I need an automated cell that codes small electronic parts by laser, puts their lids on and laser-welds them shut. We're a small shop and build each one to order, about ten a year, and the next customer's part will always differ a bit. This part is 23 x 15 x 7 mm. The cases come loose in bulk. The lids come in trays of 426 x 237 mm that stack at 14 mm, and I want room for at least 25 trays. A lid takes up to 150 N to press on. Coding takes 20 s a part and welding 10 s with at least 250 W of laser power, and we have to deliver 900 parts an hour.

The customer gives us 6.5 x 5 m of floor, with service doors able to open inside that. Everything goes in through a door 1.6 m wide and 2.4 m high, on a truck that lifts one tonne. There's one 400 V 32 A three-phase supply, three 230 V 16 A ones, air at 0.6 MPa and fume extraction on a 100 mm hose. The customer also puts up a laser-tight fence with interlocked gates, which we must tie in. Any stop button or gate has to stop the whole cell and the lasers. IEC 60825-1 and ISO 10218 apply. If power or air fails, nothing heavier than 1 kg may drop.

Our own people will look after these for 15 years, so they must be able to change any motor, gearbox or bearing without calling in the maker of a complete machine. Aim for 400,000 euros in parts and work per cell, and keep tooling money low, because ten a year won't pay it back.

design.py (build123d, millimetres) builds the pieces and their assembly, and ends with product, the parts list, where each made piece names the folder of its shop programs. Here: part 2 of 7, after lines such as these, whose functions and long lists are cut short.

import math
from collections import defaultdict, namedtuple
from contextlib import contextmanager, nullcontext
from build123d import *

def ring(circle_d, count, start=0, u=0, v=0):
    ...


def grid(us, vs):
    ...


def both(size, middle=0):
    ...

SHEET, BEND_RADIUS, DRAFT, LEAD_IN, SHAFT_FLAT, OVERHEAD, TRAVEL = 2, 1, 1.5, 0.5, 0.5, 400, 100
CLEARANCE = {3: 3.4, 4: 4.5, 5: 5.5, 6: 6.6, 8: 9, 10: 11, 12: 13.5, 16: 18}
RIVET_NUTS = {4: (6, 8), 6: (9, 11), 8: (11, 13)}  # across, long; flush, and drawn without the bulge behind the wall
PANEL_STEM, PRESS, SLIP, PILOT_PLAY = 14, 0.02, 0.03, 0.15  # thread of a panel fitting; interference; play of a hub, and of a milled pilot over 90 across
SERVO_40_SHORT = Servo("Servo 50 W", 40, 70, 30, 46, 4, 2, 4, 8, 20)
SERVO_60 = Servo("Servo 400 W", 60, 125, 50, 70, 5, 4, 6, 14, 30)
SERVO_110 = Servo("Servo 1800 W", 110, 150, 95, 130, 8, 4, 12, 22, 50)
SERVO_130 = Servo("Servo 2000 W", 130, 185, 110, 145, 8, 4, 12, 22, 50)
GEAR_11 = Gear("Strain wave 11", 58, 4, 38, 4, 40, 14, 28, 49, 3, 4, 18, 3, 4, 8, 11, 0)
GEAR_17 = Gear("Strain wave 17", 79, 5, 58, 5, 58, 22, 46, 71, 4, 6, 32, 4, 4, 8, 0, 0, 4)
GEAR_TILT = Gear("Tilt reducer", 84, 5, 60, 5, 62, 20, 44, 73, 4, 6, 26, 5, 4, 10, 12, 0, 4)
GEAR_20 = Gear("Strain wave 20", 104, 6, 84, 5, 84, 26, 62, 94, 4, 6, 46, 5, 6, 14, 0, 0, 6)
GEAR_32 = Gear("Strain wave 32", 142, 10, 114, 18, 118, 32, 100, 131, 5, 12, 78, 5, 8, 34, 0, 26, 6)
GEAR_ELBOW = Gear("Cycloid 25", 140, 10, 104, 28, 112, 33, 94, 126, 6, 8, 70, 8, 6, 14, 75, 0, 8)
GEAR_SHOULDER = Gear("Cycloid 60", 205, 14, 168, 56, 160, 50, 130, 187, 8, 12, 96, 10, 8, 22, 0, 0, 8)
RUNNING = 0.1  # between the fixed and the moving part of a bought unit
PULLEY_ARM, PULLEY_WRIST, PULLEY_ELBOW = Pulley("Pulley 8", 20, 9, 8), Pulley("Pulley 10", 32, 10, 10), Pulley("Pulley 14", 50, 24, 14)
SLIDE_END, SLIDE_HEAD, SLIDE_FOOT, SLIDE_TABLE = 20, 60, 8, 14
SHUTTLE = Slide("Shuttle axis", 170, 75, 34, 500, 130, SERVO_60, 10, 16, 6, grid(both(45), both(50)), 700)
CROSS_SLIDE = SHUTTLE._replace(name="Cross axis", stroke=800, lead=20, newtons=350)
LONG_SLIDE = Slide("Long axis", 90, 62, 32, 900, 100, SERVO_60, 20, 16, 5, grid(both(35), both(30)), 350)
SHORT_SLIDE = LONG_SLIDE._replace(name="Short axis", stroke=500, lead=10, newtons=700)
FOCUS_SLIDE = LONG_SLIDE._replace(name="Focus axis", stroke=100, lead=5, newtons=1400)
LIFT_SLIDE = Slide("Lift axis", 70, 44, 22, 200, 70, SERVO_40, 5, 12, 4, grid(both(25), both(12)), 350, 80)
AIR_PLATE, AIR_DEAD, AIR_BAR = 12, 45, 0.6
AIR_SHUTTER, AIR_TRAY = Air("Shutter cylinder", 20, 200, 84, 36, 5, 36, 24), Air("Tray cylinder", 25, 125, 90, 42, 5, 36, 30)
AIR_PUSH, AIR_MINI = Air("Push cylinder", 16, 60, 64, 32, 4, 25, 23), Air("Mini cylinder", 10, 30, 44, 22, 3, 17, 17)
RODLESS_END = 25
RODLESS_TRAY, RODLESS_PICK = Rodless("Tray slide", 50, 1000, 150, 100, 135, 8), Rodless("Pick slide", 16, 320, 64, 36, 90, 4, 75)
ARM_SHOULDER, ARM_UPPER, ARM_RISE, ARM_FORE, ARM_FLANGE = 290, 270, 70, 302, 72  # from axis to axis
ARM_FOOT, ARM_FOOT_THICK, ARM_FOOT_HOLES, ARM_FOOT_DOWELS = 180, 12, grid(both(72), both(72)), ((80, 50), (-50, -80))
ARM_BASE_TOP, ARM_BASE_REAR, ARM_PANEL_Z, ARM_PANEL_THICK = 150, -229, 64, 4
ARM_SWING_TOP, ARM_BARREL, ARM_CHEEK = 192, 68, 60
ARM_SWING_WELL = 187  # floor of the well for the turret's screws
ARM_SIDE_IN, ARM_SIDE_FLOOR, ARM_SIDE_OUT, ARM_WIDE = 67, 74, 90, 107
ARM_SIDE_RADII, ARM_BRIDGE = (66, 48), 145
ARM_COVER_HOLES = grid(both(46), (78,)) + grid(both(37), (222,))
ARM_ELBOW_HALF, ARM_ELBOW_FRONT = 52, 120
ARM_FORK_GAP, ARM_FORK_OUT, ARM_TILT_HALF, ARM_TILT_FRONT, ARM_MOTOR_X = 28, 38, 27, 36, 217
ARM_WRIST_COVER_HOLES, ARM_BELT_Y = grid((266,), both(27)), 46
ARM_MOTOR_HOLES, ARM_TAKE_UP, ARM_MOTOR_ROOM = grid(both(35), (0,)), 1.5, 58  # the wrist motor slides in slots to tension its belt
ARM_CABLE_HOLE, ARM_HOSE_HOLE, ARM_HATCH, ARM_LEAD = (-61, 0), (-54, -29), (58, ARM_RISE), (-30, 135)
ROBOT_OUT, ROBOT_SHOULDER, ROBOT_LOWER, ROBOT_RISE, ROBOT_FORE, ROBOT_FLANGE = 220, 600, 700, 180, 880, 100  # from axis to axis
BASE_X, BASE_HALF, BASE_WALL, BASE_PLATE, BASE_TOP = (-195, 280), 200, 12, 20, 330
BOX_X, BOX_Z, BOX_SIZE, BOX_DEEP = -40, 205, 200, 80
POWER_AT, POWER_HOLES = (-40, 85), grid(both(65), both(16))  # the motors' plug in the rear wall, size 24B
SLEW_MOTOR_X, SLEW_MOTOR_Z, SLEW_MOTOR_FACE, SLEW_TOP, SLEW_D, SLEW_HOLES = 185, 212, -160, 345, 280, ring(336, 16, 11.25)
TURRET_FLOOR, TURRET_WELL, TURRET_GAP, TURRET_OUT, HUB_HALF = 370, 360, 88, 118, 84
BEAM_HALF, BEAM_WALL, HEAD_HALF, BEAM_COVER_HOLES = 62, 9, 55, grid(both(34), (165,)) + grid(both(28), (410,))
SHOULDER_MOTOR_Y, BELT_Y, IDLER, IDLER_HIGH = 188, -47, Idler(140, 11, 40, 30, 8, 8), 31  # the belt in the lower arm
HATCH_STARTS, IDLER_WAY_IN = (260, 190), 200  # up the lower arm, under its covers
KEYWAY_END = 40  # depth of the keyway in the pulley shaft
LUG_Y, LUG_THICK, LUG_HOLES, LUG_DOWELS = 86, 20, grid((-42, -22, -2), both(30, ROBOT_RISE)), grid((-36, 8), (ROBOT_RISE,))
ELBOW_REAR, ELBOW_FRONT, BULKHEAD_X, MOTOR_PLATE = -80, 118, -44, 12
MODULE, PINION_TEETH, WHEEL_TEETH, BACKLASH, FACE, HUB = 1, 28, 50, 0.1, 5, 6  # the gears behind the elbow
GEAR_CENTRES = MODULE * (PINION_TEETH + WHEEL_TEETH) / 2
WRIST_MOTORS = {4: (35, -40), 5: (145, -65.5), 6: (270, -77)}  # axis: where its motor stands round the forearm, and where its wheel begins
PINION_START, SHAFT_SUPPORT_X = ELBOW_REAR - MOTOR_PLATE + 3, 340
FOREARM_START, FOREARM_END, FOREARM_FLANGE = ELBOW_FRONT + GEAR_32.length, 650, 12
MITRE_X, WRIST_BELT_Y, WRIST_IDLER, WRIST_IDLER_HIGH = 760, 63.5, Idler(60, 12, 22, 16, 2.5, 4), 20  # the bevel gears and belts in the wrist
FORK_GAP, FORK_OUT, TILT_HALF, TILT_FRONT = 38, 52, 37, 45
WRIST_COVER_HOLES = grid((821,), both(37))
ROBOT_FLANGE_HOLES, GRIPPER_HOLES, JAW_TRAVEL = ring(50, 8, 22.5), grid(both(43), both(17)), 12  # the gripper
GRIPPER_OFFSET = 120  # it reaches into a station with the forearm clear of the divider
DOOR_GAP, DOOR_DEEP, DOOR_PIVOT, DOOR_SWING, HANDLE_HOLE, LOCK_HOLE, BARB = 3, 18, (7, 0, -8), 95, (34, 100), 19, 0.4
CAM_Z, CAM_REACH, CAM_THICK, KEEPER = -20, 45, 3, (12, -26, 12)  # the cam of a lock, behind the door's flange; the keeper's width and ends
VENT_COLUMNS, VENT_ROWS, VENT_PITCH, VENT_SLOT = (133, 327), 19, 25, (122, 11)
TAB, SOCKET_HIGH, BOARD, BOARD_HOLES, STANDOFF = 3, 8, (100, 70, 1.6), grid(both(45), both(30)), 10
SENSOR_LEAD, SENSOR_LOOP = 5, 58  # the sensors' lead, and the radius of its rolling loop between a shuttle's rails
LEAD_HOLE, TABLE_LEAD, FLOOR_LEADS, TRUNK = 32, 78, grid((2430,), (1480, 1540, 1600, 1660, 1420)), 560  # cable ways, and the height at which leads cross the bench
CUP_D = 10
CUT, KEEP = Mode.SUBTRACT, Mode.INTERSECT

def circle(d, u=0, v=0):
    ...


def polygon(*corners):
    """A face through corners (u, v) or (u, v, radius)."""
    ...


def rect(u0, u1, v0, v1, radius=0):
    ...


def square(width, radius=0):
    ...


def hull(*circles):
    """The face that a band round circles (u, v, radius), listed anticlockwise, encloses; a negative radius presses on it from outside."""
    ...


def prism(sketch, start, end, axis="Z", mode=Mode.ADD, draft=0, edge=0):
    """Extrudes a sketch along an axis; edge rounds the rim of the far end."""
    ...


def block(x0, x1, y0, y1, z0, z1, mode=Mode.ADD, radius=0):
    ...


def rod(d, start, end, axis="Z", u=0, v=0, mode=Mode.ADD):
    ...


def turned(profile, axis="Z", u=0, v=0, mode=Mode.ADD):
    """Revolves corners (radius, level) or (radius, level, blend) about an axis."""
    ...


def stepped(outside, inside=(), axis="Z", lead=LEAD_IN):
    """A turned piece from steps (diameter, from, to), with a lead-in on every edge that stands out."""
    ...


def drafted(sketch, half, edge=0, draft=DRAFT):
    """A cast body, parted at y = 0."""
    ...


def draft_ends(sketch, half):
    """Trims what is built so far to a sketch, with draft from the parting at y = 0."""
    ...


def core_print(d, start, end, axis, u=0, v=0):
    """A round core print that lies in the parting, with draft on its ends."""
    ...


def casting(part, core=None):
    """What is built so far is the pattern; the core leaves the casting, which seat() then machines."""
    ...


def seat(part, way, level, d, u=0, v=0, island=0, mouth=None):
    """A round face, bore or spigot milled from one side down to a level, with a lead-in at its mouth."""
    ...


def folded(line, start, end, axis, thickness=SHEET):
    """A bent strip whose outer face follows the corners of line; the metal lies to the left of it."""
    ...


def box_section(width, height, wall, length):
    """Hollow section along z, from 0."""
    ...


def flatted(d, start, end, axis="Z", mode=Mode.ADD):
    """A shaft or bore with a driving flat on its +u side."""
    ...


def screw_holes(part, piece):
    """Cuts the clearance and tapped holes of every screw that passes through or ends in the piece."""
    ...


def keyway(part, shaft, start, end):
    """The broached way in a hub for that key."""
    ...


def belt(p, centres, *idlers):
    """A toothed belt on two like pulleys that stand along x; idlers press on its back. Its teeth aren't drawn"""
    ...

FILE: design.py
def make_round_socket():
    with BuildPart() as part:
        stepped([(20, -PANEL_STEM, 0), (30, 0, 4), (25, 4, 16)])
        rod(19, 6, 16, mode=CUT)
        block(-1.5, 1.5, 7.5, 11, 6, 15)
        screw_holes(part, "Round socket")
    return part.part


def make_power_socket():
    with BuildPart() as part:
        block(*both(70), *both(22), 0, 4, radius=4)
        block(*both(60), *both(21.5), 0, 29, radius=4)
        block(*both(55), *both(17), 14, 29, CUT, 3)
        block(50, 55, 12, 17, 14, 27)  # key
        screw_holes(part, "Power socket")
    return part.part


def make_cable_gland():
    with BuildPart() as part:
        stepped([(20, -PANEL_STEM, 0), (27, 0, 5), (23, 5, 20)], [(13, -PANEL_STEM, 20)])
        screw_holes(part, "Cable gland")
    return part.part


def make_ring_nut_m20():
    with BuildPart() as part:
        stepped([(26, 0, 4)], [(20, 0, 4)], lead=0)
        screw_holes(part, "Ring nut M20")
    return part.part


def make_ring_nut_m22():
    with BuildPart() as part:
        stepped([(28, 0, 4)], [(22, 0, 4)], lead=0)
        screw_holes(part, "Ring nut M22")
    return part.part


def make_rivet_nut_m4():
    with BuildPart() as part:
        across, length = RIVET_NUTS[4]
        stepped([(across, -length, 0)], [(4, -length, 0)], lead=0)
        screw_holes(part, "Rivet nut M4")
    return part.part


def make_rivet_nut_m6():
    with BuildPart() as part:
        across, length = RIVET_NUTS[6]
        stepped([(across, -length, 0)], [(6, -length, 0)], lead=0)
        screw_holes(part, "Rivet nut M6")
    return part.part


def make_rivet_nut_m8():
    with BuildPart() as part:
        across, length = RIVET_NUTS[8]
        stepped([(across, -length, 0)], [(8, -length, 0)], lead=0)
        screw_holes(part, "Rivet nut M8")
    return part.part


def make_grommet():
    with BuildPart() as part:
        stepped([(32 + PRESS, -6, 0)], [(27, -6, 0)])
        screw_holes(part, "Grommet")
    return part.part


def make_small_grommet():
    with BuildPart() as part:
        stepped([(16 + PRESS, -10, 0)], [(13, -10, 0)])
        screw_holes(part, "Small grommet")
    return part.part


def make_earth_stud():
    with BuildPart() as part:
        stepped([(8 + 2 * PRESS, -SHEET, 0), (14, 0, 3), (10, 3, 9), (6, 9, 16)], lead=0.3)
        screw_holes(part, "Earth stud")
    return part.part


# ---------------------------------------------------------------- linear axes and air cylinders


def slide_length(s):
    return SLIDE_END + s.stroke + s.table + SLIDE_HEAD


def slide_feet(s):
    return grid((45, slide_length(s) - SLIDE_HEAD - s.foot), both(s.width / 2 - 7))


def slide_body(s):
    """Base with two profile rails, bearing blocks at both ends, and a cover strip."""
    length, half, head = slide_length(s), s.width / 2 - 14, slide_length(s) - SLIDE_HEAD
    block(0, length, *both(s.width / 2), 0, SLIDE_FOOT)
    block(0, length, *both(half), 0, s.height)
    block(0, SLIDE_END / 2, *both(s.width / 2), 0.65 * s.height, s.height)
    prism(square(s.servo.frame).translate((0, s.axis)), head, length, "X")
    block(SLIDE_END, head, *both(half - 3), SLIDE_FOOT, s.height - 3, CUT)
    block(SLIDE_END, head, *both(half), s.height - 12, s.height - 3, CUT)
    for y in both(half - 7):
        block(SLIDE_END, head, *both(3, y), SLIDE_FOOT, SLIDE_FOOT + 6)
        block(SLIDE_END, head, *both(s.width / 50, y * 0.6), s.height - 1.5, s.height, CUT)
    rod(s.screw + RUNNING, 8, length, "X", 0, s.axis, CUT)
    rod(s.servo.pilot, head + 20, length, "X", 0, s.axis, CUT)
    for y, z in grid(both(half - 6), (SLIDE_FOOT + 2, s.height - 8)):  # the sunk screws of the end block
        rod(7, 0, 2, "X", y, z, CUT)


def slide_carriage(s):
    """Guide blocks and ball nut, with wings that reach round the cover to the table."""
    half, ends = s.width / 2 - 14, both(s.table / 2)
    block(*ends, *both(half - 3.5), SLIDE_FOOT + 6 + RUNNING, s.height - 4)
    block(*ends, *both(s.width / 2), s.height - 11, s.height + SLIDE_TABLE)
    block(*ends, *both(half + 1), s.height - 4, s.height + 1, CUT)
    rod(s.screw + RUNNING, *ends, "X", 0, s.axis, CUT)


def slide_screw(s):
    """Ball screw and coupling along z, from the motor's flange."""
    rod(s.screw, 4, slide_length(s) - 9)
    rod(2 * s.screw, 4, SLIDE_HEAD - 21)
    flatted(s.servo.shaft, 4, s.servo.shaft_length + 1, mode=CUT)


def air_feet(a):
    return grid((-10, -a.stroke - AIR_DEAD + 10), both(a.feet / 2))


def air_body(a):
    length, middle = a.stroke + AIR_DEAD, a.thick / 2
    prism(rect(*both(a.width / 2), 0, a.thick, 2), -length, 0, "X")
    for y in both(a.width / 4):
        block(-length, 0, *both(1.5, y * 1.6), a.thick - 2, a.thick, CUT)  # sensor slots
    rod(a.bore, -a.stroke - 25, -15, "X", 0, middle, CUT)
    rod(a.bore / 2 + RUNNING, -15, 0, "X", 0, middle, CUT)
    for y in both(0.39 * a.width):
        rod(a.bore * 0.4 + RUNNING, -length, 0, "X", y, middle, CUT)


def air_rods(a):
    middle = a.thick / 2
    prism(rect(*both(a.width / 2), 1, a.thick + 1, 1), 2, 2 + AIR_PLATE, "X")
    rod(a.bore - RUNNING, -a.stroke - 25, -a.stroke - 15, "X", 0, middle)
    rod(a.bore / 2, -a.stroke - 15, 2, "X", 0, middle)
    for y in both(0.39 * a.width):
        rod(a.bore * 0.4, -a.stroke - 35, 2, "X", y, middle)


def rodless_length(r):
    return 2 * RODLESS_END + r.stroke + r.table


def rodless_bars(r):
    return ((r.bore + 4, 0), (0.16 * r.width, -0.36 * r.width), (0.16 * r.width, 0.36 * r.width))


def rodless_body(r):
    length = rodless_length(r)
    for x in (0, length - RODLESS_END):
        prism(rect(*both(r.width / 2), 0, 0.92 * r.height, 0.1 * r.height), x, x + RODLESS_END, "X")
    if r.motor:
        prism(rect(*both(21), 0, r.height - 1, 4), -r.motor, 0, "X")
    for d, y in rodless_bars(r):
        rod(d, RODLESS_END, length - RODLESS_END, "X", y, r.height / 2)
        for x in (0, length - 3):  # its sunk bolts
            rod(0.6 * min(d, 30), x, x + 3, "X", y, r.height / 2, CUT)


def rodless_carriage(r):
    block(*both(r.table / 2), *both(r.width / 2), 0.1 * r.height, r.height)
    for d, y in rodless_bars(r):
        rod(d + RUNNING, *both(r.table / 2), "X", y, r.height / 2, CUT)


def make_shuttle_axis_body():
    with BuildPart() as part:
        slide_body(SHUTTLE)
        for y in both(SENSOR_LOOP - 1):  # lead ways through the head block
            block(slide_length(SHUTTLE) - SLIDE_HEAD, slide_length(SHUTTLE), *both(4, y), SLIDE_FOOT, SLIDE_FOOT + SENSOR_LEAD + 2, CUT)
        screw_holes(part, "Shuttle axis body")
    return part.part


def make_shuttle_axis_carriage():
    with BuildPart() as part:
        slide_carriage(SHUTTLE)
        for side in both(1):  # lead ways between the guide blocks
            block(*both(22), *sorted((side * 42, side * SHUTTLE.width / 2)), SLIDE_FOOT, SHUTTLE.height - 4, CUT)
        screw_holes(part, "Shuttle axis carriage")
    return part.part


def make_shuttle_axis_screw():
    with BuildPart() as part:
        slide_screw(SHUTTLE)
        screw_holes(part, "Shuttle axis screw")
    return part.part


def make_cross_axis_body():
    with BuildPart() as part:
        slide_body(CROSS_SLIDE)
        screw_holes(part, "Cross axis body")
    return part.part


def make_cross_axis_carriage():
    with BuildPart() as part:
        slide_carriage(CROSS_SLIDE)
        screw_holes(part, "Cross axis carriage")
    return part.part


def make_cross_axis_screw():
    with BuildPart() as part:
        slide_screw(CROSS_SLIDE)
        screw_holes(part, "Cross axis screw")
    return part.part


def make_long_axis_body():
    with BuildPart() as part:
        slide_body(LONG_SLIDE)
        screw_holes(part, "Long axis body")
    return part.part


def make_long_axis_carriage():
    with BuildPart() as part:
        slide_carriage(LONG_SLIDE)
        screw_holes(part, "Long axis carriage")
    return part.part


def make_long_axis_screw():
    with BuildPart() as part:
        slide_screw(LONG_SLIDE)
        screw_holes(part, "Long axis screw")
    return part.part


def make_short_axis_body():
    with BuildPart() as part:
        slide_body(SHORT_SLIDE)
        screw_holes(part, "Short axis body")
    return part.part


def make_short_axis_carriage():
    with BuildPart() as part:
        slide_carriage(SHORT_SLIDE)
        screw_holes(part, "Short axis carriage")
    return part.part


def make_short_axis_screw():
    with BuildPart() as part:
        slide_screw(SHORT_SLIDE)
        screw_holes(part, "Short axis screw")
    return part.part


def make_focus_axis_body():
    with BuildPart() as part:
        slide_body(FOCUS_SLIDE)
        screw_holes(part, "Focus axis body")
    return part.part


def make_focus_axis_carriage():
    with BuildPart() as part:
        slide_carriage(FOCUS_SLIDE)
        screw_holes(part, "Focus axis carriage")
    return part.part


def make_focus_axis_screw():
    with BuildPart() as part:
        slide_screw(FOCUS_SLIDE)
        screw_holes(part, "Focus axis screw")
    return part.part


def make_lift_axis_body():
    with BuildPart() as part:
        slide_body(LIFT_SLIDE)
        screw_holes(part, "Lift axis body")
    return part.part


def make_lift_axis_carriage():
    with BuildPart() as part:
        slide_carriage(LIFT_SLIDE)
        screw_holes(part, "Lift axis carriage")
    return part.part


def make_lift_axis_screw():
    with BuildPart() as part:
        slide_screw(LIFT_SLIDE)
        screw_holes(part, "Lift axis screw")
    return part.part


def make_shutter_cylinder_body():
    with BuildPart() as part:
        air_body(AIR_SHUTTER)
        screw_holes(part, "Shutter cylinder body")
    return part.part


def make_shutter_cylinder_rods():
    with BuildPart() as part:
        air_rods(AIR_SHUTTER)
        screw_holes(part, "Shutter cylinder rods")
    return part.part


def make_tray_cylinder_body():
    with BuildPart() as part:
        air_body(AIR_TRAY)
        screw_holes(part, "Tray cylinder body")
    return part.part


def make_tray_cylinder_rods():
    with BuildPart() as part:
        air_rods(AIR_TRAY)
        screw_holes(part, "Tray cylinder rods")
    return part.part


def make_push_cylinder_body():
    with BuildPart() as part:
        air_body(AIR_PUSH)
        screw_holes(part, "Push cylinder body")
    return part.part


def make_push_cylinder_rods():
    with BuildPart() as part:
        air_rods(AIR_PUSH)
        screw_holes(part, "Push cylinder rods")
    return part.part


def make_mini_cylinder_body():
    with BuildPart() as part:
        air_body(AIR_MINI)
        screw_holes(part, "Mini cylinder body")
    return part.part


def make_mini_cylinder_rods():
    with BuildPart() as part:
        air_rods(AIR_MINI)
        screw_holes(part, "Mini cylinder rods")
    return part.part


def make_tray_slide_body():
    with BuildPart() as part:
        rodless_body(RODLESS_TRAY)
        screw_holes(part, "Tray slide body")
    return part.part


def make_tray_slide_carriage():
    with BuildPart() as part:
        rodless_carriage(RODLESS_TRAY)
        screw_holes(part, "Tray slide carriage")
    return part.part


def make_pick_slide_body():
    with BuildPart() as part:
        rodless_body(RODLESS_PICK)
        screw_holes(part, "Pick slide body")
    return part.part


def make_pick_slide_carriage():
    with BuildPart() as part:
        rodless_carriage(RODLESS_PICK)
        screw_holes(part, "Pick slide carriage")
    return part.part


# ---------------------------------------------------------------- small arm


def arm_base_core():
    with BuildPart() as part:
        for room, top in ((square(138, 53), 136), (rect(-220, -40, -50, 50, 6), 120)):
            prism(room, 0, top, draft=DRAFT, edge=2)
            prism(room, 0, -25, draft=DRAFT)
        prism(circle(79), 130, 175, draft=DRAFT)
    return part.part


def make_arm_base():
    with BuildPart() as part:
        for sketch, top, edge in ((square(ARM_FOOT, 22), ARM_FOOT_THICK, 2), (square(156, 59), ARM_BASE_TOP + 2, 0), (rect(ARM_BASE_REAR - 5, -40, -57, 57, 9), 128, 4)):
            prism(sketch, 0, top, draft=DRAFT, edge=edge)
            prism(sketch, 0, -2, draft=DRAFT)
        prism(rect(-205, -115, -46, 46, 12), 126, 138, draft=15, edge=3)
        casting(part, arm_base_core())
        seat(part, "-Z", 0, 520)
        seat(part, "+Z", ARM_BASE_TOP, 200)
        seat(part, "+Z", 130, GEAR_20.rear, mouth=ARM_BASE_TOP)
        seat(part, "-X", ARM_BASE_REAR, 200, 0, ARM_PANEL_Z)
        seat(part, "-X", -214, 84, 0, ARM_PANEL_Z)
        screw_holes(part, "Arm base")
    return part.part


def make_arm_socket_plate():
    with BuildPart() as part:
        prism(rect(*both(47), *both(54), 8), 0, ARM_PANEL_THICK)
        screw_holes(part, "Arm socket plate")
    return part.part


def arm_cheek_space(clear=0):
    """The room between the turret's cheeks."""
    with BuildPart() as part:
        prism(polygon((-43 + clear, ARM_SWING_TOP), (43 - clear, ARM_SWING_TOP), (48 - clear, 365), (-48 + clear, 365)), -110, 110, "X")
    return part.part


def make_arm_turret():
    with BuildPart() as part:
        prism(hull((0, ARM_SHOULDER, ARM_BARREL), (-68, 178, 3), (68, 178, 3)), -70, 70, "Y")
        prism(polygon((-66, 170), (66, 170), (61, 360), (-61, 360)), -80, 80, "X", KEEP)
        add(arm_cheek_space(), mode=CUT)
        turned([(0, 174), (84, 174), (86, 153), (104, 153), (105.5, 174), (105, 180, 5), (88, ARM_SWING_TOP), (0, ARM_SWING_TOP)])
        prism(circle(GEAR_20.output), ARM_SWING_TOP, ARM_SWING_WELL, mode=CUT, draft=5)
        casting(part)
        seat(part, "-Z", ARM_BASE_TOP + GEAR_20.length, GEAR_20.output, mouth=174)
        for way, side in (("+Y", 1), ("-Y", -1)):
            seat(part, way, side * ARM_CHEEK, 156, 0, ARM_SHOULDER)
        seat(part, "+Y", 42, GEAR_20.rear, 0, ARM_SHOULDER, mouth=ARM_CHEEK)
        seat(part, "-Y", 7 - ARM_CHEEK, 37 - PRESS, 0, ARM_SHOULDER, mouth=-ARM_CHEEK)
        seat(part, "-Y", -43, 32, 0, ARM_SHOULDER)
        screw_holes(part, "Arm turret")
    return part.part


def make_arm_turret_cover():
    with BuildPart() as part:
        prism(hull((0, ARM_SHOULDER, ARM_BARREL), (-67, 178, 3), (67, 178, 3)), -50, 50, "Y")
        prism(rect(-88, -50, -23, 23, 10), ARM_SWING_TOP, 262, edge=8)
        block(-82, 82, -39, 39, ARM_SWING_TOP, ARM_SWING_TOP + 4, radius=6)
        prism(hull((0, ARM_SHOULDER, ARM_BARREL - 2.5), (-64, 178, 3), (64, 178, 3)), -50, 50, "Y", CUT)
        prism(rect(-85, -50, -20, 20, 8), 180, 259, mode=CUT, edge=6)
        add(arm_cheek_space(0.8), mode=KEEP)
        screw_holes(part, "Arm turret cover")
    return part.part


def arm_side_outline(inset=0):
    return hull((0, 0, ARM_SIDE_RADII[0] - inset), (0, ARM_UPPER, ARM_SIDE_RADII[1] - inset))


def arm_side_tray(side):
    """One side of the upper arm: a tray that opens outward, with bosses for its cover."""
    prism(arm_side_outline(), side * ARM_SIDE_IN, side * ARM_SIDE_OUT, "Y", draft=DRAFT)
    prism(arm_side_outline(6), side * ARM_SIDE_OUT, side * ARM_SIDE_FLOOR, "Y", CUT, draft=3, edge=2)
    for x, z in ARM_COVER_HOLES:
        prism(circle(22, x + math.copysign(2, x), z), side * ARM_SIDE_IN, side * ARM_SIDE_OUT, "Y", draft=3)


def arm_side_core():
    with BuildPart() as part:
        for end in (82, 40):
            prism(circle(103), ARM_SIDE_IN, end, "Y", draft=3)
    return part.part


def make_arm_drive_side():
    with BuildPart() as part:
        arm_side_tray(1)
        prism(circle(124), ARM_SIDE_IN, 94, "Y", draft=3)
        prism(circle(76, 0, ARM_UPPER), ARM_SIDE_IN, 82, "Y", draft=3)
        prism(rect(*both(30), *both(34, ARM_BRIDGE), 16), ARM_SIDE_IN, -ARM_SIDE_IN - 3, "Y", draft=DRAFT)
        casting(part, arm_side_core())
        seat(part, "-Y", -ARM_SIDE_IN - 1, 100, 0, ARM_BRIDGE)
        seat(part, "-Y", 84, 108)
        seat(part, "-Y", ARM_CHEEK + GEAR_20.length, GEAR_20.output, mouth=84)
        seat(part, "-Y", 72, 62, 0, ARM_UPPER)
        seat(part, "-Y", ARM_ELBOW_HALF + GEAR_17.length, GEAR_17.output, 0, ARM_UPPER, mouth=72)
        screw_holes(part, "Arm drive side")
    return part.part

def make_arm_cable_side():
    with BuildPart() as part:
        arm_side_tray(-1)
        for z, cheek in ((0, ARM_CHEEK), (ARM_UPPER, ARM_ELBOW_HALF)):
            prism(circle(35, 0, z), -ARM_SIDE_IN, 9 - cheek, "Y", draft=3)
        prism(circle(76, 0, ARM_BRIDGE), -ARM_SIDE_IN, -78, "Y", draft=3)
        casting(part)
        seat(part, "+Y", -ARM_SIDE_IN - 1, 84, 0, ARM_BRIDGE)
        for z, cheek in ((0, ARM_CHEEK), (ARM_UPPER, ARM_ELBOW_HALF)):
            seat(part, "+Y", 7 - cheek, 50, 0, z)
            seat(part, "+Y", -cheek, 60, 0, z, island=25, mouth=7 - cheek)
            seat(part, "+Y", -cheek - 1, 60, 0, z, island=28)
            seat(part, "+Y", -ARM_SIDE_FLOOR - 1, 17, 0, z)
        screw_holes(part, "Arm cable side")
    return part.part


def make_arm_side_cover():
    with BuildPart() as part:
        prism(arm_side_outline(2.2), ARM_SIDE_OUT, ARM_WIDE, "Y", edge=13)
        prism(arm_side_outline(4.6), ARM_SIDE_OUT, ARM_WIDE - 2.5, "Y", CUT, edge=11)
        for x, z in ARM_COVER_HOLES:
            rod(12, ARM_SIDE_OUT, ARM_WIDE - 2.4, "Y", x, z)
        screw_holes(part, "Arm side cover")
    return part.part


def arm_elbow_core():
    with BuildPart() as part:
        drafted(hull((0, 0, 38), (98, 46, 10), (98, 94, 10), (-35, 85, 26)), 45, edge=7)
        prism(circle(50), -50, -43, "Y", CUT, draft=15)
        prism(circle(54), 30, 75, "Y", draft=DRAFT)
        prism(circle(28), -30, -75, "Y", draft=DRAFT)
        core_print(52, 100, 150, "X", 0, ARM_RISE)
    return part.part


def make_arm_elbow():
    with BuildPart() as part:
        drafted(hull((0, 0, 47), (105, 41, 18), (105, 99, 18), (-35, 85, 32)), ARM_ELBOW_HALF + 2, edge=12)
        casting(part, arm_elbow_core())
        seat(part, "+Y", ARM_ELBOW_HALF, 88)
        seat(part, "+Y", 36, GEAR_17.rear, mouth=ARM_ELBOW_HALF)
        seat(part, "-Y", -ARM_ELBOW_HALF, 50)
        seat(part, "-Y", 7 - ARM_ELBOW_HALF, 37 - PRESS, mouth=-ARM_ELBOW_HALF)
        seat(part, "-Y", -40, 32)
        seat(part, "-Y", 10 - ARM_ELBOW_HALF, LEAD_HOLE, *ARM_HATCH)
        seat(part, "+X", ARM_ELBOW_FRONT, 160, 0, ARM_RISE)
        seat(part, "+X", 104, GEAR_17.rear, 0, ARM_RISE, mouth=ARM_ELBOW_FRONT)
        screw_holes(part, "Arm elbow")
    return part.part


def arm_forearm_core():
    with BuildPart() as part:
        drafted(rect(250, 360, -54, 54, 8), ARM_FORK_GAP)
        drafted(circle(52, ARM_MOTOR_X), 56)
        rod(44, 152, 260, "X")
    return part.part


def make_arm_forearm():
    with BuildPart() as part:
        turned([(0, 118), (46, 118), (46, 158, 12), (36, 172), (0, 174)], "X")
        draft_ends(rect(120, 190, -55, 55), 52)
        drafted(hull((195, 0, 44), (ARM_FORE, 0, 38)), ARM_FORK_OUT, edge=2)
        casting(part, arm_forearm_core())
        seat(part, "-X", ARM_ELBOW_FRONT + 3, 110)
        seat(part, "-X", 140, 80)
        seat(part, "-X", ARM_ELBOW_FRONT + GEAR_17.length, GEAR_17.output, mouth=140)
        seat(part, "+Y", ARM_FORK_OUT - 1, 60, ARM_FORE)
        seat(part, "+Y", 26, GEAR_11.body, ARM_FORE, mouth=ARM_FORK_OUT - 1)
        seat(part, "+Y", -1, ARM_MOTOR_ROOM, ARM_MOTOR_X)
        seat(part, "-Y", 1, ARM_MOTOR_ROOM, ARM_MOTOR_X)
        seat(part, "-Y", -2, 30, ARM_MOTOR_X - 28)  # room for the motor's plug and a finger
        seat(part, "-Y", -26, 28, ARM_FORE)
        screw_holes(part, "Arm forearm")
    return part.part


def make_arm_motor_plate():
    with BuildPart() as part:
        prism(rect(*both(42), *both(23), 18), 0, 4)
        rod(SERVO_40_SHORT.pilot + 0.4, 0, 4, mode=CUT)
        for x, _ in ARM_MOTOR_HOLES:
            prism(hull(*[(end, 0, CLEARANCE[4] / 2) for end in both(ARM_TAKE_UP, x)]), 0, 4, mode=CUT)
        screw_holes(part, "Arm motor plate")
    return part.part


def make_arm_wrist_belt():
    with BuildPart() as part:
        belt(PULLEY_ARM, ARM_FORE - ARM_MOTOR_X)
        screw_holes(part, "Arm wrist belt")
    return part.part


def make_arm_wrist_cover():
    with BuildPart() as part:
        prism(hull((207, 0, 37), (ARM_FORE, 0, 35)), ARM_FORK_OUT, 61, "Y", edge=7)
        prism(hull((207, 0, 34.5), (ARM_FORE, 0, 32.5)), ARM_FORK_OUT, 59, "Y", CUT, edge=5)
        block(160, 185, 44, 61, -4.5, 4.5, CUT)
        for x, z in ARM_WRIST_COVER_HOLES:
            rod(10, ARM_FORK_OUT, 59.5, "Y", x, z)
        screw_holes(part, "Arm wrist cover")
    return part.part


def make_arm_wrist():
    with BuildPart() as part:
        prism(hull((0, 0, 30), (ARM_TILT_FRONT - 4, -23, 4), (ARM_TILT_FRONT - 4, 23, 4)), -ARM_TILT_HALF, ARM_TILT_HALF, "Y")
        rod(36, -22, ARM_TILT_FRONT, "X", mode=CUT)
        rod(26, -ARM_TILT_HALF, 22, "Y", mode=CUT)
        screw_holes(part, "Arm wrist")
    return part.part


def make_roll_actuator_case():
    with BuildPart() as part:
        stepped([(35.9, -56, 0), (54, 0, 5), (38, 5, 20)])
        rod(30 + RUNNING, 0, 20, mode=CUT)
        screw_holes(part, "Roll actuator case")
    return part.part


def make_roll_actuator_output():
    with BuildPart() as part:
        stepped([(30, RUNNING, 20.5), (40, 20.5, ARM_FLANGE - ARM_TILT_FRONT)])
        rod(20, ARM_FLANGE - ARM_TILT_FRONT - 6, 40, mode=CUT)  # ISO 9409-1 recess
        rod(5, ARM_FLANGE - ARM_TILT_FRONT - 7, 40, u=15.75, mode=CUT)
        screw_holes(part, "Roll actuator output")
    return part.part


def make_suction_plate():
    with BuildPart() as part:
        block(*both(38), *both(20), 0, 10, radius=8)
        screw_holes(part, "Suction plate")
    return part.part


def make_suction_cup():
    with BuildPart() as part:
        turned([(0, -6), (2.5, -6), (2.5, 0), (5, 0), (5, 14), (3, 16), (5, 19), (3, 22), (CUP_D / 2, 28), (0, 26)])
        screw_holes(part, "Suction cup")
    return part.part


# ---------------------------------------------------------------- floor robot


def make_robot_foot():
    with BuildPart() as part:
        block(BASE_X[0] - 25, BASE_X[1] + 35, *both(BASE_HALF + 40), 0, BASE_PLATE, radius=6)
        for at in grid((BASE_X[0] + 15, BOX_X + 80, BASE_X[1] + 15), both(BASE_HALF + 21)):
            rod(18, 0, BASE_PLATE, "Z", *at, CUT)  # M16 floor anchors
        for at in grid((BASE_X[1] - 35,), both(BASE_HALF + 21)) + grid((BASE_X[1] + 17,), both(BASE_HALF - 30)):
            rod(16, 0, BASE_PLATE, "Z", *at, CUT)  # for pins into the floor plate
        screw_holes(part, "Robot foot")
    return part.part


def make_robot_front_wall():
    with BuildPart() as part:
        prism(rect(*BASE_X, BASE_PLATE, BASE_TOP - BASE_PLATE), 0, BASE_WALL, "Y")
        prism(rect(*both(74, SLEW_MOTOR_X), *both(82, SLEW_MOTOR_Z), 12), 0, BASE_WALL, "Y", CUT)
        rod(120, 0, BASE_WALL, "Y", BOX_X, BOX_Z - 30, CUT)
        screw_holes(part, "Robot front wall")
    return part.part


def make_robot_rear_wall():
    with BuildPart() as part:
        prism(rect(*BASE_X, BASE_PLATE, BASE_TOP - BASE_PLATE), 0, BASE_WALL, "Y")
        prism(rect(*both(56, POWER_AT[0]), *both(17.5, POWER_AT[1]), 6), 0, BASE_WALL, "Y", CUT)
        screw_holes(part, "Robot rear wall")
    return part.part


def make_robot_side_wall():
    with BuildPart() as part:
        prism(rect(*both(BASE_HALF - BASE_WALL), BASE_PLATE, BASE_TOP - BASE_PLATE), 0, BASE_WALL, "X")
        screw_holes(part, "Robot side wall")
    return part.part


def make_robot_terminal_box():
    with BuildPart() as part:
        box_section(BOX_SIZE, BOX_SIZE, 8, BOX_DEEP)
        screw_holes(part, "Robot terminal box")
    return part.part


def make_robot_terminal_lid():
    with BuildPart() as part:
        prism(square(BOX_SIZE, 12), 0, 3)
        screw_holes(part, "Robot terminal lid")
    return part.part


def make_robot_base_lid():
    with BuildPart() as part:
        block(*BASE_X, *both(BASE_HALF), 0, BASE_PLATE, radius=3)
        rod(SLEW_D + 4, 0, BASE_PLATE, mode=CUT)
        rod(36, 0, BASE_PLATE, "Z", 225, 150, CUT)
        screw_holes(part, "Robot base lid")
    return part.part


def make_slew_ring():
    with BuildPart() as part:
        rod(400, 0, BASE_PLATE)
        prism(square(370), 0, BASE_PLATE, mode=KEEP)
        rod(306, 0, BASE_PLATE, mode=CUT)
        screw_holes(part, "Slew ring")
    return part.part


def make_slew_drive_case():
    with BuildPart() as part:
        rod(356, 160, BASE_TOP - BASE_PLATE)
        prism(rect(*both(66, SLEW_MOTOR_X), *both(66, SLEW_MOTOR_Z), 12), SLEW_MOTOR_FACE, 110, "Y")
        rod(306, 180, 245, mode=CUT)
        rod(SLEW_D + RUNNING, 245, BASE_TOP, mode=CUT)
        rod(90, 160, 180, mode=CUT)
        rod(62 + RUNNING, SLEW_MOTOR_FACE, 95, "Y", SLEW_MOTOR_X, SLEW_MOTOR_Z, CUT)
        rod(SERVO_130.pilot, SLEW_MOTOR_FACE, SLEW_MOTOR_FACE + 3, "Y", SLEW_MOTOR_X, SLEW_MOTOR_Z, CUT)
        screw_holes(part, "Slew drive case")
    return part.part


def make_slew_drive_output():
    with BuildPart() as part:
        stepped([(306 - RUNNING, 180 + RUNNING, 245 - RUNNING), (SLEW_D - PRESS, 245 - RUNNING, SLEW_TOP)], [(240, 180 + RUNNING, 315), (80, 315, SLEW_TOP)])
        screw_holes(part, "Slew drive output")
    return part.part


def make_slew_drive_input():
    with BuildPart() as part:
        rod(62, 4, 254)
        flatted(SERVO_130.shaft, 4, SERVO_130.shaft_length + 1, mode=CUT)
        screw_holes(part, "Slew drive input")
    return part.part


def turret_core():
    with BuildPart() as part:
        drafted(rect(-125, 350, TURRET_FLOOR + 12, 730, 10), TURRET_GAP)
        prism(circle(280).intersect(rect(-150, 150, *both(TURRET_GAP))).faces()[0], TURRET_FLOOR, TURRET_FLOOR + 20)
        prism(circle(156), TURRET_WELL, TURRET_FLOOR + 1)
        prism(circle(156, ROBOT_OUT, ROBOT_SHOULDER), 80, 160, "Y", draft=DRAFT)
        prism(circle(126, ROBOT_OUT, ROBOT_SHOULDER), -80, -160, "Y", draft=DRAFT)
        core_print(74, 380, 305, "Z")
    return part.part


def make_turret():
    with BuildPart() as part:
        rod(300, 330, 385)
        draft_ends(rect(-160, 160, 337, 379), 155)
        drafted(hull((-50, 392, 32), (55, 392, 32), (ROBOT_OUT, ROBOT_SHOULDER, 110)), TURRET_OUT + 3, edge=4)
        casting(part, turret_core())
        seat(part, "-Z", SLEW_TOP - 3, 320)
        seat(part, "-Z", SLEW_TOP, SLEW_D + PILOT_PLAY, mouth=SLEW_TOP - 3)
        for way, side, d in (("+Y", 1, GEAR_SHOULDER.body + PILOT_PLAY), ("-Y", -1, 130)):
            seat(part, way, side * TURRET_OUT, 230, ROBOT_OUT, ROBOT_SHOULDER)
            seat(part, way, side * (TURRET_GAP - 1), d, ROBOT_OUT, ROBOT_SHOULDER, mouth=side * TURRET_OUT)
        screw_holes(part, "Turret")
    return part.part


def make_shoulder_trunnion():
    """Carries the far shoulder bearing, the elbow motor and its shaft; z runs inward from the motor's flange."""
    with BuildPart() as part:
        cheek, hub = SHOULDER_MOTOR_Y - TURRET_OUT, SHOULDER_MOTOR_Y - HUB_HALF
        stepped([(GEAR_SHOULDER.rear, 0, cheek - 14), (GEAR_SHOULDER.flange, cheek - 14, cheek), (130 - PILOT_PLAY, cheek, hub - 4), (107, hub - 4, hub), (100, hub, hub + 13)],
                [(SERVO_110.pilot, 0, 70), (33, 70, hub - 1), (37 - PRESS, hub - 1, hub + 13)])
        screw_holes(part, "Shoulder trunnion")
    return part.part


def make_pulley_shaft():
    with BuildPart() as part:
        seat_z = SHOULDER_MOTOR_Y - HUB_HALF - 1
        stepped([(38, 6, 62), (28, 62, seat_z), (25, seat_z, seat_z + 14), (PULLEY_ELBOW.bore, seat_z + 14, SHOULDER_MOTOR_Y + BELT_Y + 25)], [(SERVO_110.shaft + PRESS, 6, 52), (0, 52, SHOULDER_MOTOR_Y + BELT_Y + 25)])
        shaft_flat(part, PULLEY_ELBOW.bore, SHOULDER_MOTOR_Y + BELT_Y - 2, SHOULDER_MOTOR_Y + BELT_Y + 30)
        keyway(part, SERVO_110.shaft, 6, KEYWAY_END)
        screw_holes(part, "Pulley shaft")
    return part.part


def lower_arm_core():
    with BuildPart() as part:
        drafted(circle(178), 66, edge=8)
        drafted(hull((0, 0, 56), (0, ROBOT_LOWER, 33)), BEAM_HALF - BEAM_WALL, edge=4)
        drafted(circle(128, 0, ROBOT_LOWER), 44, edge=6)
        for start, end in ((70, 44), (-70, BELT_Y - 1)):
            prism(rect(*both(60), ROBOT_LOWER - 85, ROBOT_LOWER - 20), start, end, "Y", CUT, draft=3)
        for d, z, end in ((50, 0, 120), (117, 0, -120), (100, ROBOT_LOWER, 95), (72, ROBOT_LOWER, -95)):
            prism(circle(d, 0, z), math.copysign(30, end), end, "Y", draft=DRAFT)
        for end, low in zip(both(95), HATCH_STARTS):  # hatches; the wall under the shorter one carries the tensioner
            prism(hull((0, low, 24), (0, 385, 19)), math.copysign(30, end), end, "Y", draft=DRAFT)
    return part.part


def make_lower_arm():
    with BuildPart() as part:
        drafted(circle(202), HUB_HALF + 3, edge=4)
        drafted(hull((0, 0, 67), (0, ROBOT_LOWER, 44)), BEAM_HALF, edge=9)
        drafted(circle(152, 0, ROBOT_LOWER), HEAD_HALF + 3, edge=2)
        casting(part, lower_arm_core())
        for way, side in (("+Y", 1), ("-Y", -1)):
            seat(part, way, side * HUB_HALF, 210)
            seat(part, way, side * HEAD_HALF, 160, 0, ROBOT_LOWER)
        seat(part, "+Y", HUB_HALF - 2, GEAR_SHOULDER.output + PILOT_PLAY, mouth=HUB_HALF)
        seat(part, "-Y", 13 - HUB_HALF, 125 - PRESS, mouth=-HUB_HALF)
        seat(part, "-Y", -62, 120)
        seat(part, "+Y", 41, GEAR_ELBOW.rear + PILOT_PLAY, 0, ROBOT_LOWER, mouth=HEAD_HALF)
        screw_holes(part, "Lower arm")
    return part.part


def make_lower_arm_cover():
    """A hatch cover with a rib along each edge."""
    with BuildPart() as part:
        prism(hull((0, 165, 48), (0, 420, 40)), 0, 12, "Y")
        prism(hull((0, 100, 26), (0, 480, 19)), 4, 12, "Y", CUT)
        screw_holes(part, "Lower arm cover")
    return part.part


def make_elbow_cap():
    with BuildPart() as part:
        rod(120, 0, 5)
        screw_holes(part, "Elbow cap")
    return part.part


def make_elbow_belt():
    with BuildPart() as part:
        belt(PULLEY_ELBOW, ROBOT_LOWER, IDLER)
        screw_holes(part, "Elbow belt")
    return part.part


def make_idler_hub():
    with BuildPart() as part:
        stepped([(IDLER.hub + 4, 0, 5.5), (IDLER.hub, 5.5, IDLER_HIGH)])
        prism(polygon(*ring(9.3, 6, 30, IDLER.throw - 1)), IDLER_HIGH, IDLER_HIGH - 8, mode=CUT)  # a key in here turns it
        screw_holes(part, "Idler hub")
    return part.part


def make_idler_roller():
    with BuildPart() as part:
        stepped([(IDLER.d, 6, IDLER_HIGH - 1)], [(IDLER.hub + RUNNING, 6, IDLER_HIGH - 1)])
        screw_holes(part, "Idler roller")
    return part.part


def make_elbow_lug():
    with BuildPart() as part:
        prism(hull((0, 0, 68), (0, ROBOT_RISE + 26, 18), (-44, ROBOT_RISE + 26, 18)), LUG_Y, LUG_Y + LUG_THICK, "Y")
        rod(GEAR_ELBOW.output + PILOT_PLAY, LUG_Y, HEAD_HALF + GEAR_ELBOW.length, "Y", mode=CUT)
        screw_holes(part, "Elbow lug")
    return part.part


def elbow_housing_core():
    with BuildPart() as part:
        turned([(0, -122), (70, -120), (70, -47), (58, -47), (58, -26), (74, -14), (74, 12), (64, 28), (64, 102), (54, 102), (54, 155), (0, 157)], "X")
    return part.part


def make_elbow_housing():
    with BuildPart() as part:
        turned([(0, -90), (86, -90), (86, 22, 6), (75, 34), (75, 126), (0, 126)], "X")
        draft_ends(rect(-85, 122.5, -90, 90), 90)
        prism(rect(-68, 24, *both(48), 10), 0, LUG_Y + 3, "Y", draft=DRAFT)
        casting(part, elbow_housing_core())
        seat(part, "+Y", LUG_Y, 150, -22)
        seat(part, "-X", ELBOW_REAR, 200)
        seat(part, "-X", BULKHEAD_X, 144, mouth=ELBOW_REAR)
        seat(part, "+X", ELBOW_FRONT, 170)
        seat(part, "+X", 100, GEAR_32.rear, mouth=ELBOW_FRONT)
        screw_holes(part, "Elbow housing")
    return part.part


def make_elbow_bulkhead():
    with BuildPart() as part:
        rod(144 - PILOT_PLAY, -10, 0)
        rod(28, 0, WRIST_MOTORS[4][1] - BULKHEAD_X)
        rod(25, 0, WRIST_MOTORS[4][1] - BULKHEAD_X + 7)  # journal of the roll wheel's bearing
        rod(37 - PRESS, -10, -3, mode=CUT)
        rod(33, -10, -2.5, mode=CUT)
        rod(21, -10, 20, mode=CUT)
        rod(34, -10, 0, "Z", *ring(2 * GEAR_CENTRES, 1, WRIST_MOTORS[4][0])[0], CUT)
        screw_holes(part, "Elbow bulkhead")
    return part.part


def make_elbow_motor_plate():
    with BuildPart() as part:
        rod(170, -MOTOR_PLATE, 0)
        rod(144 - PILOT_PLAY, 0, 2)
        rod(26 - PRESS / 2, -8, 2, mode=CUT)
        for angle, _ in WRIST_MOTORS.values():
            at = ring(2 * GEAR_CENTRES, 1, angle)[0]
            rod(SERVO_60.pilot, -MOTOR_PLATE, 3 - MOTOR_PLATE, "Z", *at, CUT)
            rod(33, -MOTOR_PLATE, 2, "Z", *at, CUT)
        screw_holes(part, "Elbow motor plate")
    return part.part


def shaft_flat(part, d, start, end):
    if not hasattr(part, "flats"):
        part.round, part.flats = part.part, []
    part.flats.append((d, start, end))
    block(d / 2 - SHAFT_FLAT, d, -d, d, start, end, CUT)


def spur(part, teeth, start, end):
    """Cuts involute teeth, 20 degrees, into a blank; a tooth stands on +x."""
    pitch_r, pressure = MODULE * teeth / 2, math.radians(20)
    base, root, tip = pitch_r * math.cos(pressure), pitch_r - 1.25 * MODULE, pitch_r + MODULE
    involute = lambda r: math.tan(a := math.acos(min(base / r, 1))) - a
    half_gap = lambda r: (math.pi * MODULE / 2 + BACKLASH) / (2 * pitch_r) + involute(r) - involute(pitch_r)
    radii = (root, pitch_r - 0.6 * MODULE, pitch_r, pitch_r + MODULE / 2, tip + 0.1)
    gap = polygon(*[(r * math.cos(half_gap(r)), side * r * math.sin(half_gap(r))) for side, row in ((-1, radii), (1, radii[::-1])) for r in row])
    part.round, part.teeth = part.part, (teeth, start, end)
    with PolarLocations(0, teeth, 180 / teeth):
        prism(gap, start, end, mode=CUT)


def pinion(part, axis):
    start, bore = WRIST_MOTORS[axis][1] - 1, SERVO_60.shaft + PRESS
    stepped([(24, PINION_START, start), (MODULE * (PINION_TEETH + 2), start, start + FACE + 2)], [(bore, PINION_START, start + FACE + 2)], lead=0.3)
    spur(part, PINION_TEETH, start, start + FACE + 2)
    keyway(part, SERVO_60.shaft, PINION_START, start + FACE + 2)


def wheel(part, axis, shaft, *hub):
    """A wheel whose bore is broached to the flat of its shaft; hub: the diameter and the end of each step behind the teeth."""
    start, end = WRIST_MOTORS[axis][1], hub[-1][1]
    steps = [(MODULE * (WHEEL_TEETH + 2), start, start + FACE)]
    for d, to in hub:
        steps.append((d, steps[-1][2], to))
    stepped(steps, [(shaft - 2 * SHAFT_FLAT, start, end)], lead=0.3)
    spur(part, WHEEL_TEETH, start, start + FACE)
    part.flatted_bore = shaft + SLIP, start, end
    flatted(*part.flatted_bore, mode=CUT)


def make_roll_pinion():
    with BuildPart() as part:
        pinion(part, 4)
        screw_holes(part, "Roll pinion")
    return part.part


def make_tilt_pinion():
    with BuildPart() as part:
        pinion(part, 5)
        screw_holes(part, "Tilt pinion")
    return part.part


def make_flange_pinion():
    with BuildPart() as part:
        pinion(part, 6)
        screw_holes(part, "Flange pinion")
    return part.part


def make_roll_wheel():
    """It runs on a bearing under its teeth, and its tube drives the reducer of axis 4."""
    with BuildPart() as part:
        start, end = WRIST_MOTORS[4][1], ELBOW_FRONT + 14
        stepped([(MODULE * (WHEEL_TEETH + 2), start, start + FACE), (44, start + FACE, start + 14), (GEAR_32.shaft + 2 * PRESS, start + 14, end)],
                [(37 - PRESS, start, start + 7), (33, start + 7, start + 9), (24, start + 9, end)], lead=0.3)
        spur(part, WHEEL_TEETH, start, start + FACE)
        screw_holes(part, "Roll wheel")
    return part.part


def make_tilt_wheel():
    with BuildPart() as part:
        wheel(part, 5, 20, (28, BULKHEAD_X - 10), (25, BULKHEAD_X - 3))  # its hub is the journal of the shaft's rear bearing
        screw_holes(part, "Tilt wheel")
    return part.part


def make_flange_wheel():
    with BuildPart() as part:
        wheel(part, 6, 10, (20, WRIST_MOTORS[6][1] + FACE + HUB))
        screw_holes(part, "Flange wheel")
    return part.part


def make_tilt_shaft():
    with BuildPart() as part:
        stepped([(20, WRIST_MOTORS[5][1], MITRE_X - 15)])  # ground hollow shaft h6
        rod(14, WRIST_MOTORS[5][1], MITRE_X - 15, mode=CUT)
        shaft_flat(part, 20, WRIST_MOTORS[5][1] - 5, BULKHEAD_X - 2.5)
        shaft_flat(part, 20, MITRE_X - 32, MITRE_X - 10)
        screw_holes(part, "Tilt shaft")
    return part.part


def make_flange_shaft():
    with BuildPart() as part:
        stepped([(10, ELBOW_REAR - 7.5, MITRE_X + 3)])  # ground bar h6
        shaft_flat(part, 10, ELBOW_REAR - 12, WRIST_MOTORS[5][1])
        shaft_flat(part, 10, MITRE_X - 14, MITRE_X + 8)
        screw_holes(part, "Flange shaft")
    return part.part


def make_shaft_support():
    with BuildPart() as part:
        stepped([(14 - SLIP, 0, 10)], [(10 + RUNNING, 0, 10)], lead=0.3)
        screw_holes(part, "Shaft support")
    return part.part


def make_forearm_tube():
    with BuildPart() as part:
        stepped([(60, 0, FOREARM_END - FOREARM_START - 2 * FOREARM_FLANGE)], [(54, 0, FOREARM_END - FOREARM_START - 2 * FOREARM_FLANGE)], lead=0)
        screw_holes(part, "Forearm tube")
    return part.part


def make_forearm_flange():
    with BuildPart() as part:
        stepped([(GEAR_32.hollow - PRESS, -3, 0), (90, 0, FOREARM_FLANGE), (68, FOREARM_FLANGE, 42)], [(22, -3, FOREARM_FLANGE), (60.2, FOREARM_FLANGE, 42)])
        screw_holes(part, "Forearm flange")
    return part.part


def wrist_fork_core():
    with BuildPart() as part:
        drafted(rect(806, 950, -70, 70, 8), FORK_GAP)
        drafted(circle(64, MITRE_X), 85)
        turned([(0, 619), (11, 620), (11, 664), (28, 680), (28, 712), (16, 730), (0, 740)], "X")
    return part.part


def make_wrist_fork():
    with BuildPart() as part:
        turned([(0, 640), (46, 640), (46, 668, 4), (38, 680), (38, 720), (0, 722)], "X")
        draft_ends(rect(FOREARM_END - 3, 730, -50, 50), 50)
        drafted(hull((MITRE_X - 18, 0, 53), (ROBOT_FORE, 0, 50)), FORK_OUT + 2, edge=2)
        drafted(rect(MITRE_X - 36, MITRE_X + 36, 40, 60, 5), 44, edge=3)
        casting(part, wrist_fork_core())
        seat(part, "-X", FOREARM_END, 110)
        seat(part, "-X", 668, GEAR_32.hollow, mouth=FOREARM_END)
        for way, side, d in (("+Y", 1, GEAR_TILT.body), ("-Y", -1, 38)):
            seat(part, way, side * FORK_OUT, 89, MITRE_X)
            seat(part, way, side * FORK_OUT, 86, ROBOT_FORE)
            seat(part, way, side * (FORK_GAP - 1), d, ROBOT_FORE, mouth=side * FORK_OUT)
        seat(part, "+Y", -FORK_OUT - 1, 68, MITRE_X, mouth=FORK_OUT)
        screw_holes(part, "Wrist fork")
    return part.part


def make_mitre_case():
    with BuildPart() as part:
        rod(68 - PRESS, -FORK_OUT, FORK_OUT, "Y")
        rod(88, FORK_OUT, FORK_OUT + 5, "Y")
        rod(30 + RUNNING, -34, -13, "X", mode=CUT)
        rod(40, -15, 21, "Y", mode=CUT)
        rod(10 + RUNNING, -60, 60, "Y", mode=CUT)
        screw_holes(part, "Mitre case")
    return part.part


def make_mitre_outer_input():
    with BuildPart() as part:
        rod(30, -30, -14, "X")
        flatted(20 + SLIP, -30, -14, "X", CUT)
        turned([(0, -30), (11, -30), (9, -28), (0, -28)], "X", mode=CUT)
        screw_holes(part, "Mitre outer input")
    return part.part


def make_mitre_inner_input():
    with BuildPart() as part:
        rod(18, -12, 4, "X")
        flatted(10 + SLIP, -12, 4, "X", CUT)
        turned([(0, -12), (6, -12), (4, -10), (0, -10)], "X", mode=CUT)
        screw_holes(part, "Mitre inner input")
    return part.part


def make_mitre_tilt_output():
    with BuildPart() as part:
        stepped([(38, 15.5, 20), (10, 20, 60)])
        flatted(10, 60, 74)
        screw_holes(part, "Mitre tilt output")
    return part.part


def make_mitre_flange_output():
    with BuildPart() as part:
        stepped([(20, 9.5, 14), (10, 14, 60)])
        flatted(10, 60, 74)
        screw_holes(part, "Mitre flange output")
    return part.part


def make_wrist_belt():
    with BuildPart() as part:
        belt(PULLEY_WRIST, ROBOT_FORE - MITRE_X, WRIST_IDLER)
        screw_holes(part, "Wrist belt")
    return part.part


def make_wrist_idler_hub():
    with BuildPart() as part:
        prism(polygon(*ring(19.6, 6)), 0, 7)  # a spanner here turns it
        stepped([(WRIST_IDLER.hub, 6, WRIST_IDLER_HIGH)])
        screw_holes(part, "Wrist idler hub")
    return part.part


def make_wrist_idler_roller():
    with BuildPart() as part:
        stepped([(WRIST_IDLER.d, 9.5, 19.5)], [(WRIST_IDLER.hub + RUNNING, 9.5, 19.5)])
        screw_holes(part, "Wrist idler roller")
    return part.part


def make_wrist_cover():
    with BuildPart() as part:
        prism(hull((MITRE_X, 0, 48), (ROBOT_FORE, 0, 46)), FORK_OUT + 2, 79, "Y", edge=6)
        prism(hull((MITRE_X, 0, 45), (ROBOT_FORE, 0, 43)), FORK_OUT + 2, 76, "Y", CUT, edge=3)
        for x, z in WRIST_COVER_HOLES:
            rod(13, FORK_OUT + 2, 77, "Y", x, z)
        for x in (MITRE_X, ROBOT_FORE):
            prism(circle(56, x), 78, 81, "Y", edge=1)
            for u, v in ring(44, 6, 0, x):  # the screw heads of its two caps are printed with it
                rod(8, 80, 82.5, "Y", u, v)
                prism(polygon(*ring(4.6, 6, 0, u, v)), 80.5, 82.5, "Y", CUT)
        screw_holes(part, "Wrist cover")
    return part.part


def make_tilt_housing():
    with BuildPart() as part:
        prism(hull((0, 0, 38), (TILT_FRONT - 5, -31, 5), (TILT_FRONT - 5, 31, 5)), -TILT_HALF, TILT_HALF, "Y")
        rod(52, -25, TILT_FRONT, "X", mode=CUT)
        rod(35.5, -TILT_HALF, TILT_HALF - 5, "Y", mode=CUT)
        rod(37 - PRESS, -TILT_HALF, 7 - TILT_HALF, "Y", mode=CUT)
        screw_holes(part, "Tilt housing")
    return part.part


def make_wrist_trunnion():
    with BuildPart() as part:
        stepped([(25, TILT_HALF - 7, TILT_HALF), (28, TILT_HALF, FORK_GAP), (38 - PRESS, FORK_GAP, FORK_OUT), (62, FORK_OUT, FORK_OUT + 5)], [(13, TILT_HALF - 7, FORK_OUT + 5)])
        screw_holes(part, "Wrist trunnion")
    return part.part


def make_wrist_idler_shaft():
    with BuildPart() as part:
        stepped([(10, 2, 74)])
        shaft_flat(part, 10, 60, 80)
        shaft_flat(part, 10, -4, 25)
        screw_holes(part, "Wrist idler shaft")
    return part.part


def make_flange_gearbox_case():
    with BuildPart() as part:
        stepped([(52 - PRESS, -24, TILT_FRONT), (72, TILT_FRONT, TILT_FRONT + 6), (52, TILT_FRONT + 6, 84)], [(0, -24, 8.5), (30 + RUNNING, 8.5, 84)], "X")
        rod(16 + RUNNING, -26, 1, "Y", mode=CUT)
        rod(16, 0, 9, "X", mode=CUT)
        screw_holes(part, "Flange gearbox case")
    return part.part


def make_flange_gearbox_output():
    with BuildPart() as part:
        stepped([(30, 9, 85), (62, 85, ROBOT_FLANGE)], [(0, 9, ROBOT_FLANGE - 5), (30, ROBOT_FLANGE - 5, ROBOT_FLANGE)], "X")  # 62 spigot, eight M4
        rod(4, ROBOT_FLANGE - 6, ROBOT_FLANGE, "X", 25, 0, CUT)
        screw_holes(part, "Flange gearbox output")
    return part.part


def make_flange_gearbox_input():
    with BuildPart() as part:
        rod(16, 0, 24)
        flatted(10 + SLIP, 0, 24, mode=CUT)
        screw_holes(part, "Flange gearbox input")
    return part.part


def make_gripper_adapter():
    with BuildPart() as part:
        block(*both(52), -GRIPPER_OFFSET - 26, 36, -3, 12, radius=8)
        rod(62, -3, 0, mode=CUT)
        screw_holes(part, "Gripper adapter")
    return part.part


def make_gripper_body():
    with BuildPart() as part:
        block(*both(50), *both(23), 0, 10, radius=3)
        block(*both(36), *both(23), 0, 45)
        block(*both(28), *both(10 + RUNNING), 28, 42, CUT)
        block(*both(36), *both(7), 31, 39, CUT)
        screw_holes(part, "Gripper body")
    return part.part


def make_gripper_jaw():
    with BuildPart() as part:
        block(-28, 28 - JAW_TRAVEL, 0.5, 10, 28 + RUNNING, 42 - RUNNING)
        block(0, 45, 0.5, 7 - RUNNING, 31 + RUNNING, 39 - RUNNING)
        block(37, 45, *both(11), 28, 66)
        screw_holes(part, "Gripper jaw")
    return part.part


def make_gripper_finger():
    with BuildPart() as part:
        prism(polygon((45, 46), (62, 46), (62, 130), (49, 130), (49, 100, 8), (45, 90, 8)), -13, 13, "Y")
        screw_holes(part, "Gripper finger")
    return part.part


# ---------------------------------------------------------------- doors and electrics


def door_pan(d):
    """A door with three flanges; its hinged edge is at x = 0 and its outer face at z = 0."""
    half, relief = d.height / 2, 2.5 * SHEET
    folded([(half, -DOOR_DEEP), (half, 0), (-half, 0), (-half, -DOOR_DEEP)], 0, d.width - relief, "X")
    folded([(d.width, -DOOR_DEEP), (d.width, 0), (0, 0)], relief - half, half - relief, "Y")
    block(*both(HANDLE_HOLE[0] / 2, d.width - d.handle), *both(HANDLE_HOLE[1] / 2), -SHEET, 0, CUT, 3)
    if d.lock:
        rod(LOCK_HOLE, -SHEET, 0, "Z", d.width - d.lock, 0, CUT)


def vents(rows):
    with BuildSketch() as slots:
        with Locations(*[(x, 0) for x in VENT_COLUMNS]), GridLocations(0, VENT_PITCH, 1, rows):
            SlotOverall(*VENT_SLOT)  # slots for louvres
    extrude(slots.sketch, amount=-SHEET, mode=CUT)


def tabs(c):
    return grid(both(c.length / 2 + 9), (0,))


def boxed_unit(c):
    block(*both(c.length / 2 + 18), *both(0.4 * c.width), 0, TAB, radius=4)
    block(*both(c.length / 2), *both(c.width / 2), 0, c.height, radius=3)
    with Locations((0, 0, c.height)), GridLocations(0, c.width / c.sockets, 1, c.sockets):
        block(-0.4 * c.length, -0.1 * c.length, *both(0.3 * c.width / c.sockets), 0, SOCKET_HIGH)  # keyed sockets


def make_hinge_fixed():
    with BuildPart() as part:
        prism(polygon((-16, -2), (-16, -24), (10, -24), (10, -8), (4, -8), (4, -20), (-4, -20), (-4, -2)), -20, 0, "Y")
        rod(9, -20, 0, "Y", *DOOR_PIVOT[::2])
        rod(5, 0, 22, "Y", *DOOR_PIVOT[::2])
        rod(8, 20 + RUNNING, 22, "Y", *DOOR_PIVOT[::2])
        screw_holes(part, "Hinge fixed")
    return part.part


def make_hinge_moving():
    with BuildPart() as part:
        prism(rect(DOOR_PIVOT[0], 28, DOOR_PIVOT[2], -SHEET), RUNNING, 20, "Y")
        rod(9, RUNNING, 20, "Y", *DOOR_PIVOT[::2])
        rod(5 + RUNNING, 0, 20, "Y", *DOOR_PIVOT[::2], CUT)
        screw_holes(part, "Hinge moving")
    return part.part


def make_butt_hinge_fixed():
    with BuildPart() as part:
        for y in both(28):
            rod(12, *both(12, y), "Y", -1.5, 7)
            block(-32, -1.5, *both(12, y), 0, 5)
        block(-32, -9, *both(40), 0, 5)
        rod(6, -20, 20, "Y", -1.5, 7)
        screw_holes(part, "Butt hinge fixed")
    return part.part


def make_butt_hinge_moving():
    with BuildPart() as part:
        rod(12, *both(16 - RUNNING), "Y", -1.5, 7)
        block(0, 30, *both(16 - RUNNING), 0, 5)
        block(6, 30, *both(40), 0, 5)
        rod(6 + RUNNING, -20, 20, "Y", -1.5, 7, CUT)
        screw_holes(part, "Butt hinge moving")
    return part.part


def make_flush_pull():
    with BuildPart() as part:
        width, height = (size / 2 - RUNNING for size in HANDLE_HOLE)
        block(*both(width + 5), *both(height + 5), 0, 2, radius=3)
        block(*both(width), *both(height), -16, 0, radius=3)
        for side in both(1):
            prism(polygon((side * (width - 1), -SHEET - 0.05), (side * (width + RUNNING + BARB), -SHEET - 0.05), (side * (width - 1), -10)), -10, 10, "Y")
        block(*both(width - 1.4), *both(height - 1.4), -14.5, 2, CUT, 2)
        screw_holes(part, "Flush pull")
    return part.part


def make_door_lock():
    with BuildPart() as part:
        neck = LOCK_HOLE / 2 - RUNNING
        turned([(5.1, 3), (11, 3), (12, 0), (neck, 0), (neck, -SHEET - 0.05), (neck + RUNNING + BARB, -SHEET - 0.05), (neck, -8), (neck, -16), (neck - 1.2, -16), (neck - 1.2, -1), (5.1, -1)])
        screw_holes(part, "Door lock")
    return part.part

def make_lock_barrel():
    with BuildPart() as part:
        stepped([(13, CAM_Z, -1.1), (10, -1.1, 3.1), (14, 3.1, 5)], lead=0.3)
        prism(square(8), CAM_Z - CAM_THICK + 0.2, CAM_Z)
        block(*both(1), *both(4), 2, 5, CUT)
        screw_holes(part, "Lock barrel")
    return part.part


def make_lock_cam():
    with BuildPart() as part:
        prism(hull((0, 0, 8), (CAM_REACH - 8, 0, 8)), CAM_Z - CAM_THICK, CAM_Z)
        prism(square(8.1), CAM_Z - CAM_THICK, CAM_Z, mode=CUT)
        for side in (-1, 1):  # lead-ins
            prism(polygon((2 * side, CAM_Z), (8 * side, CAM_Z), (8 * side, CAM_Z - 2)), 20, CAM_REACH, "X", CUT)
        screw_holes(part, "Lock cam")
    return part.part
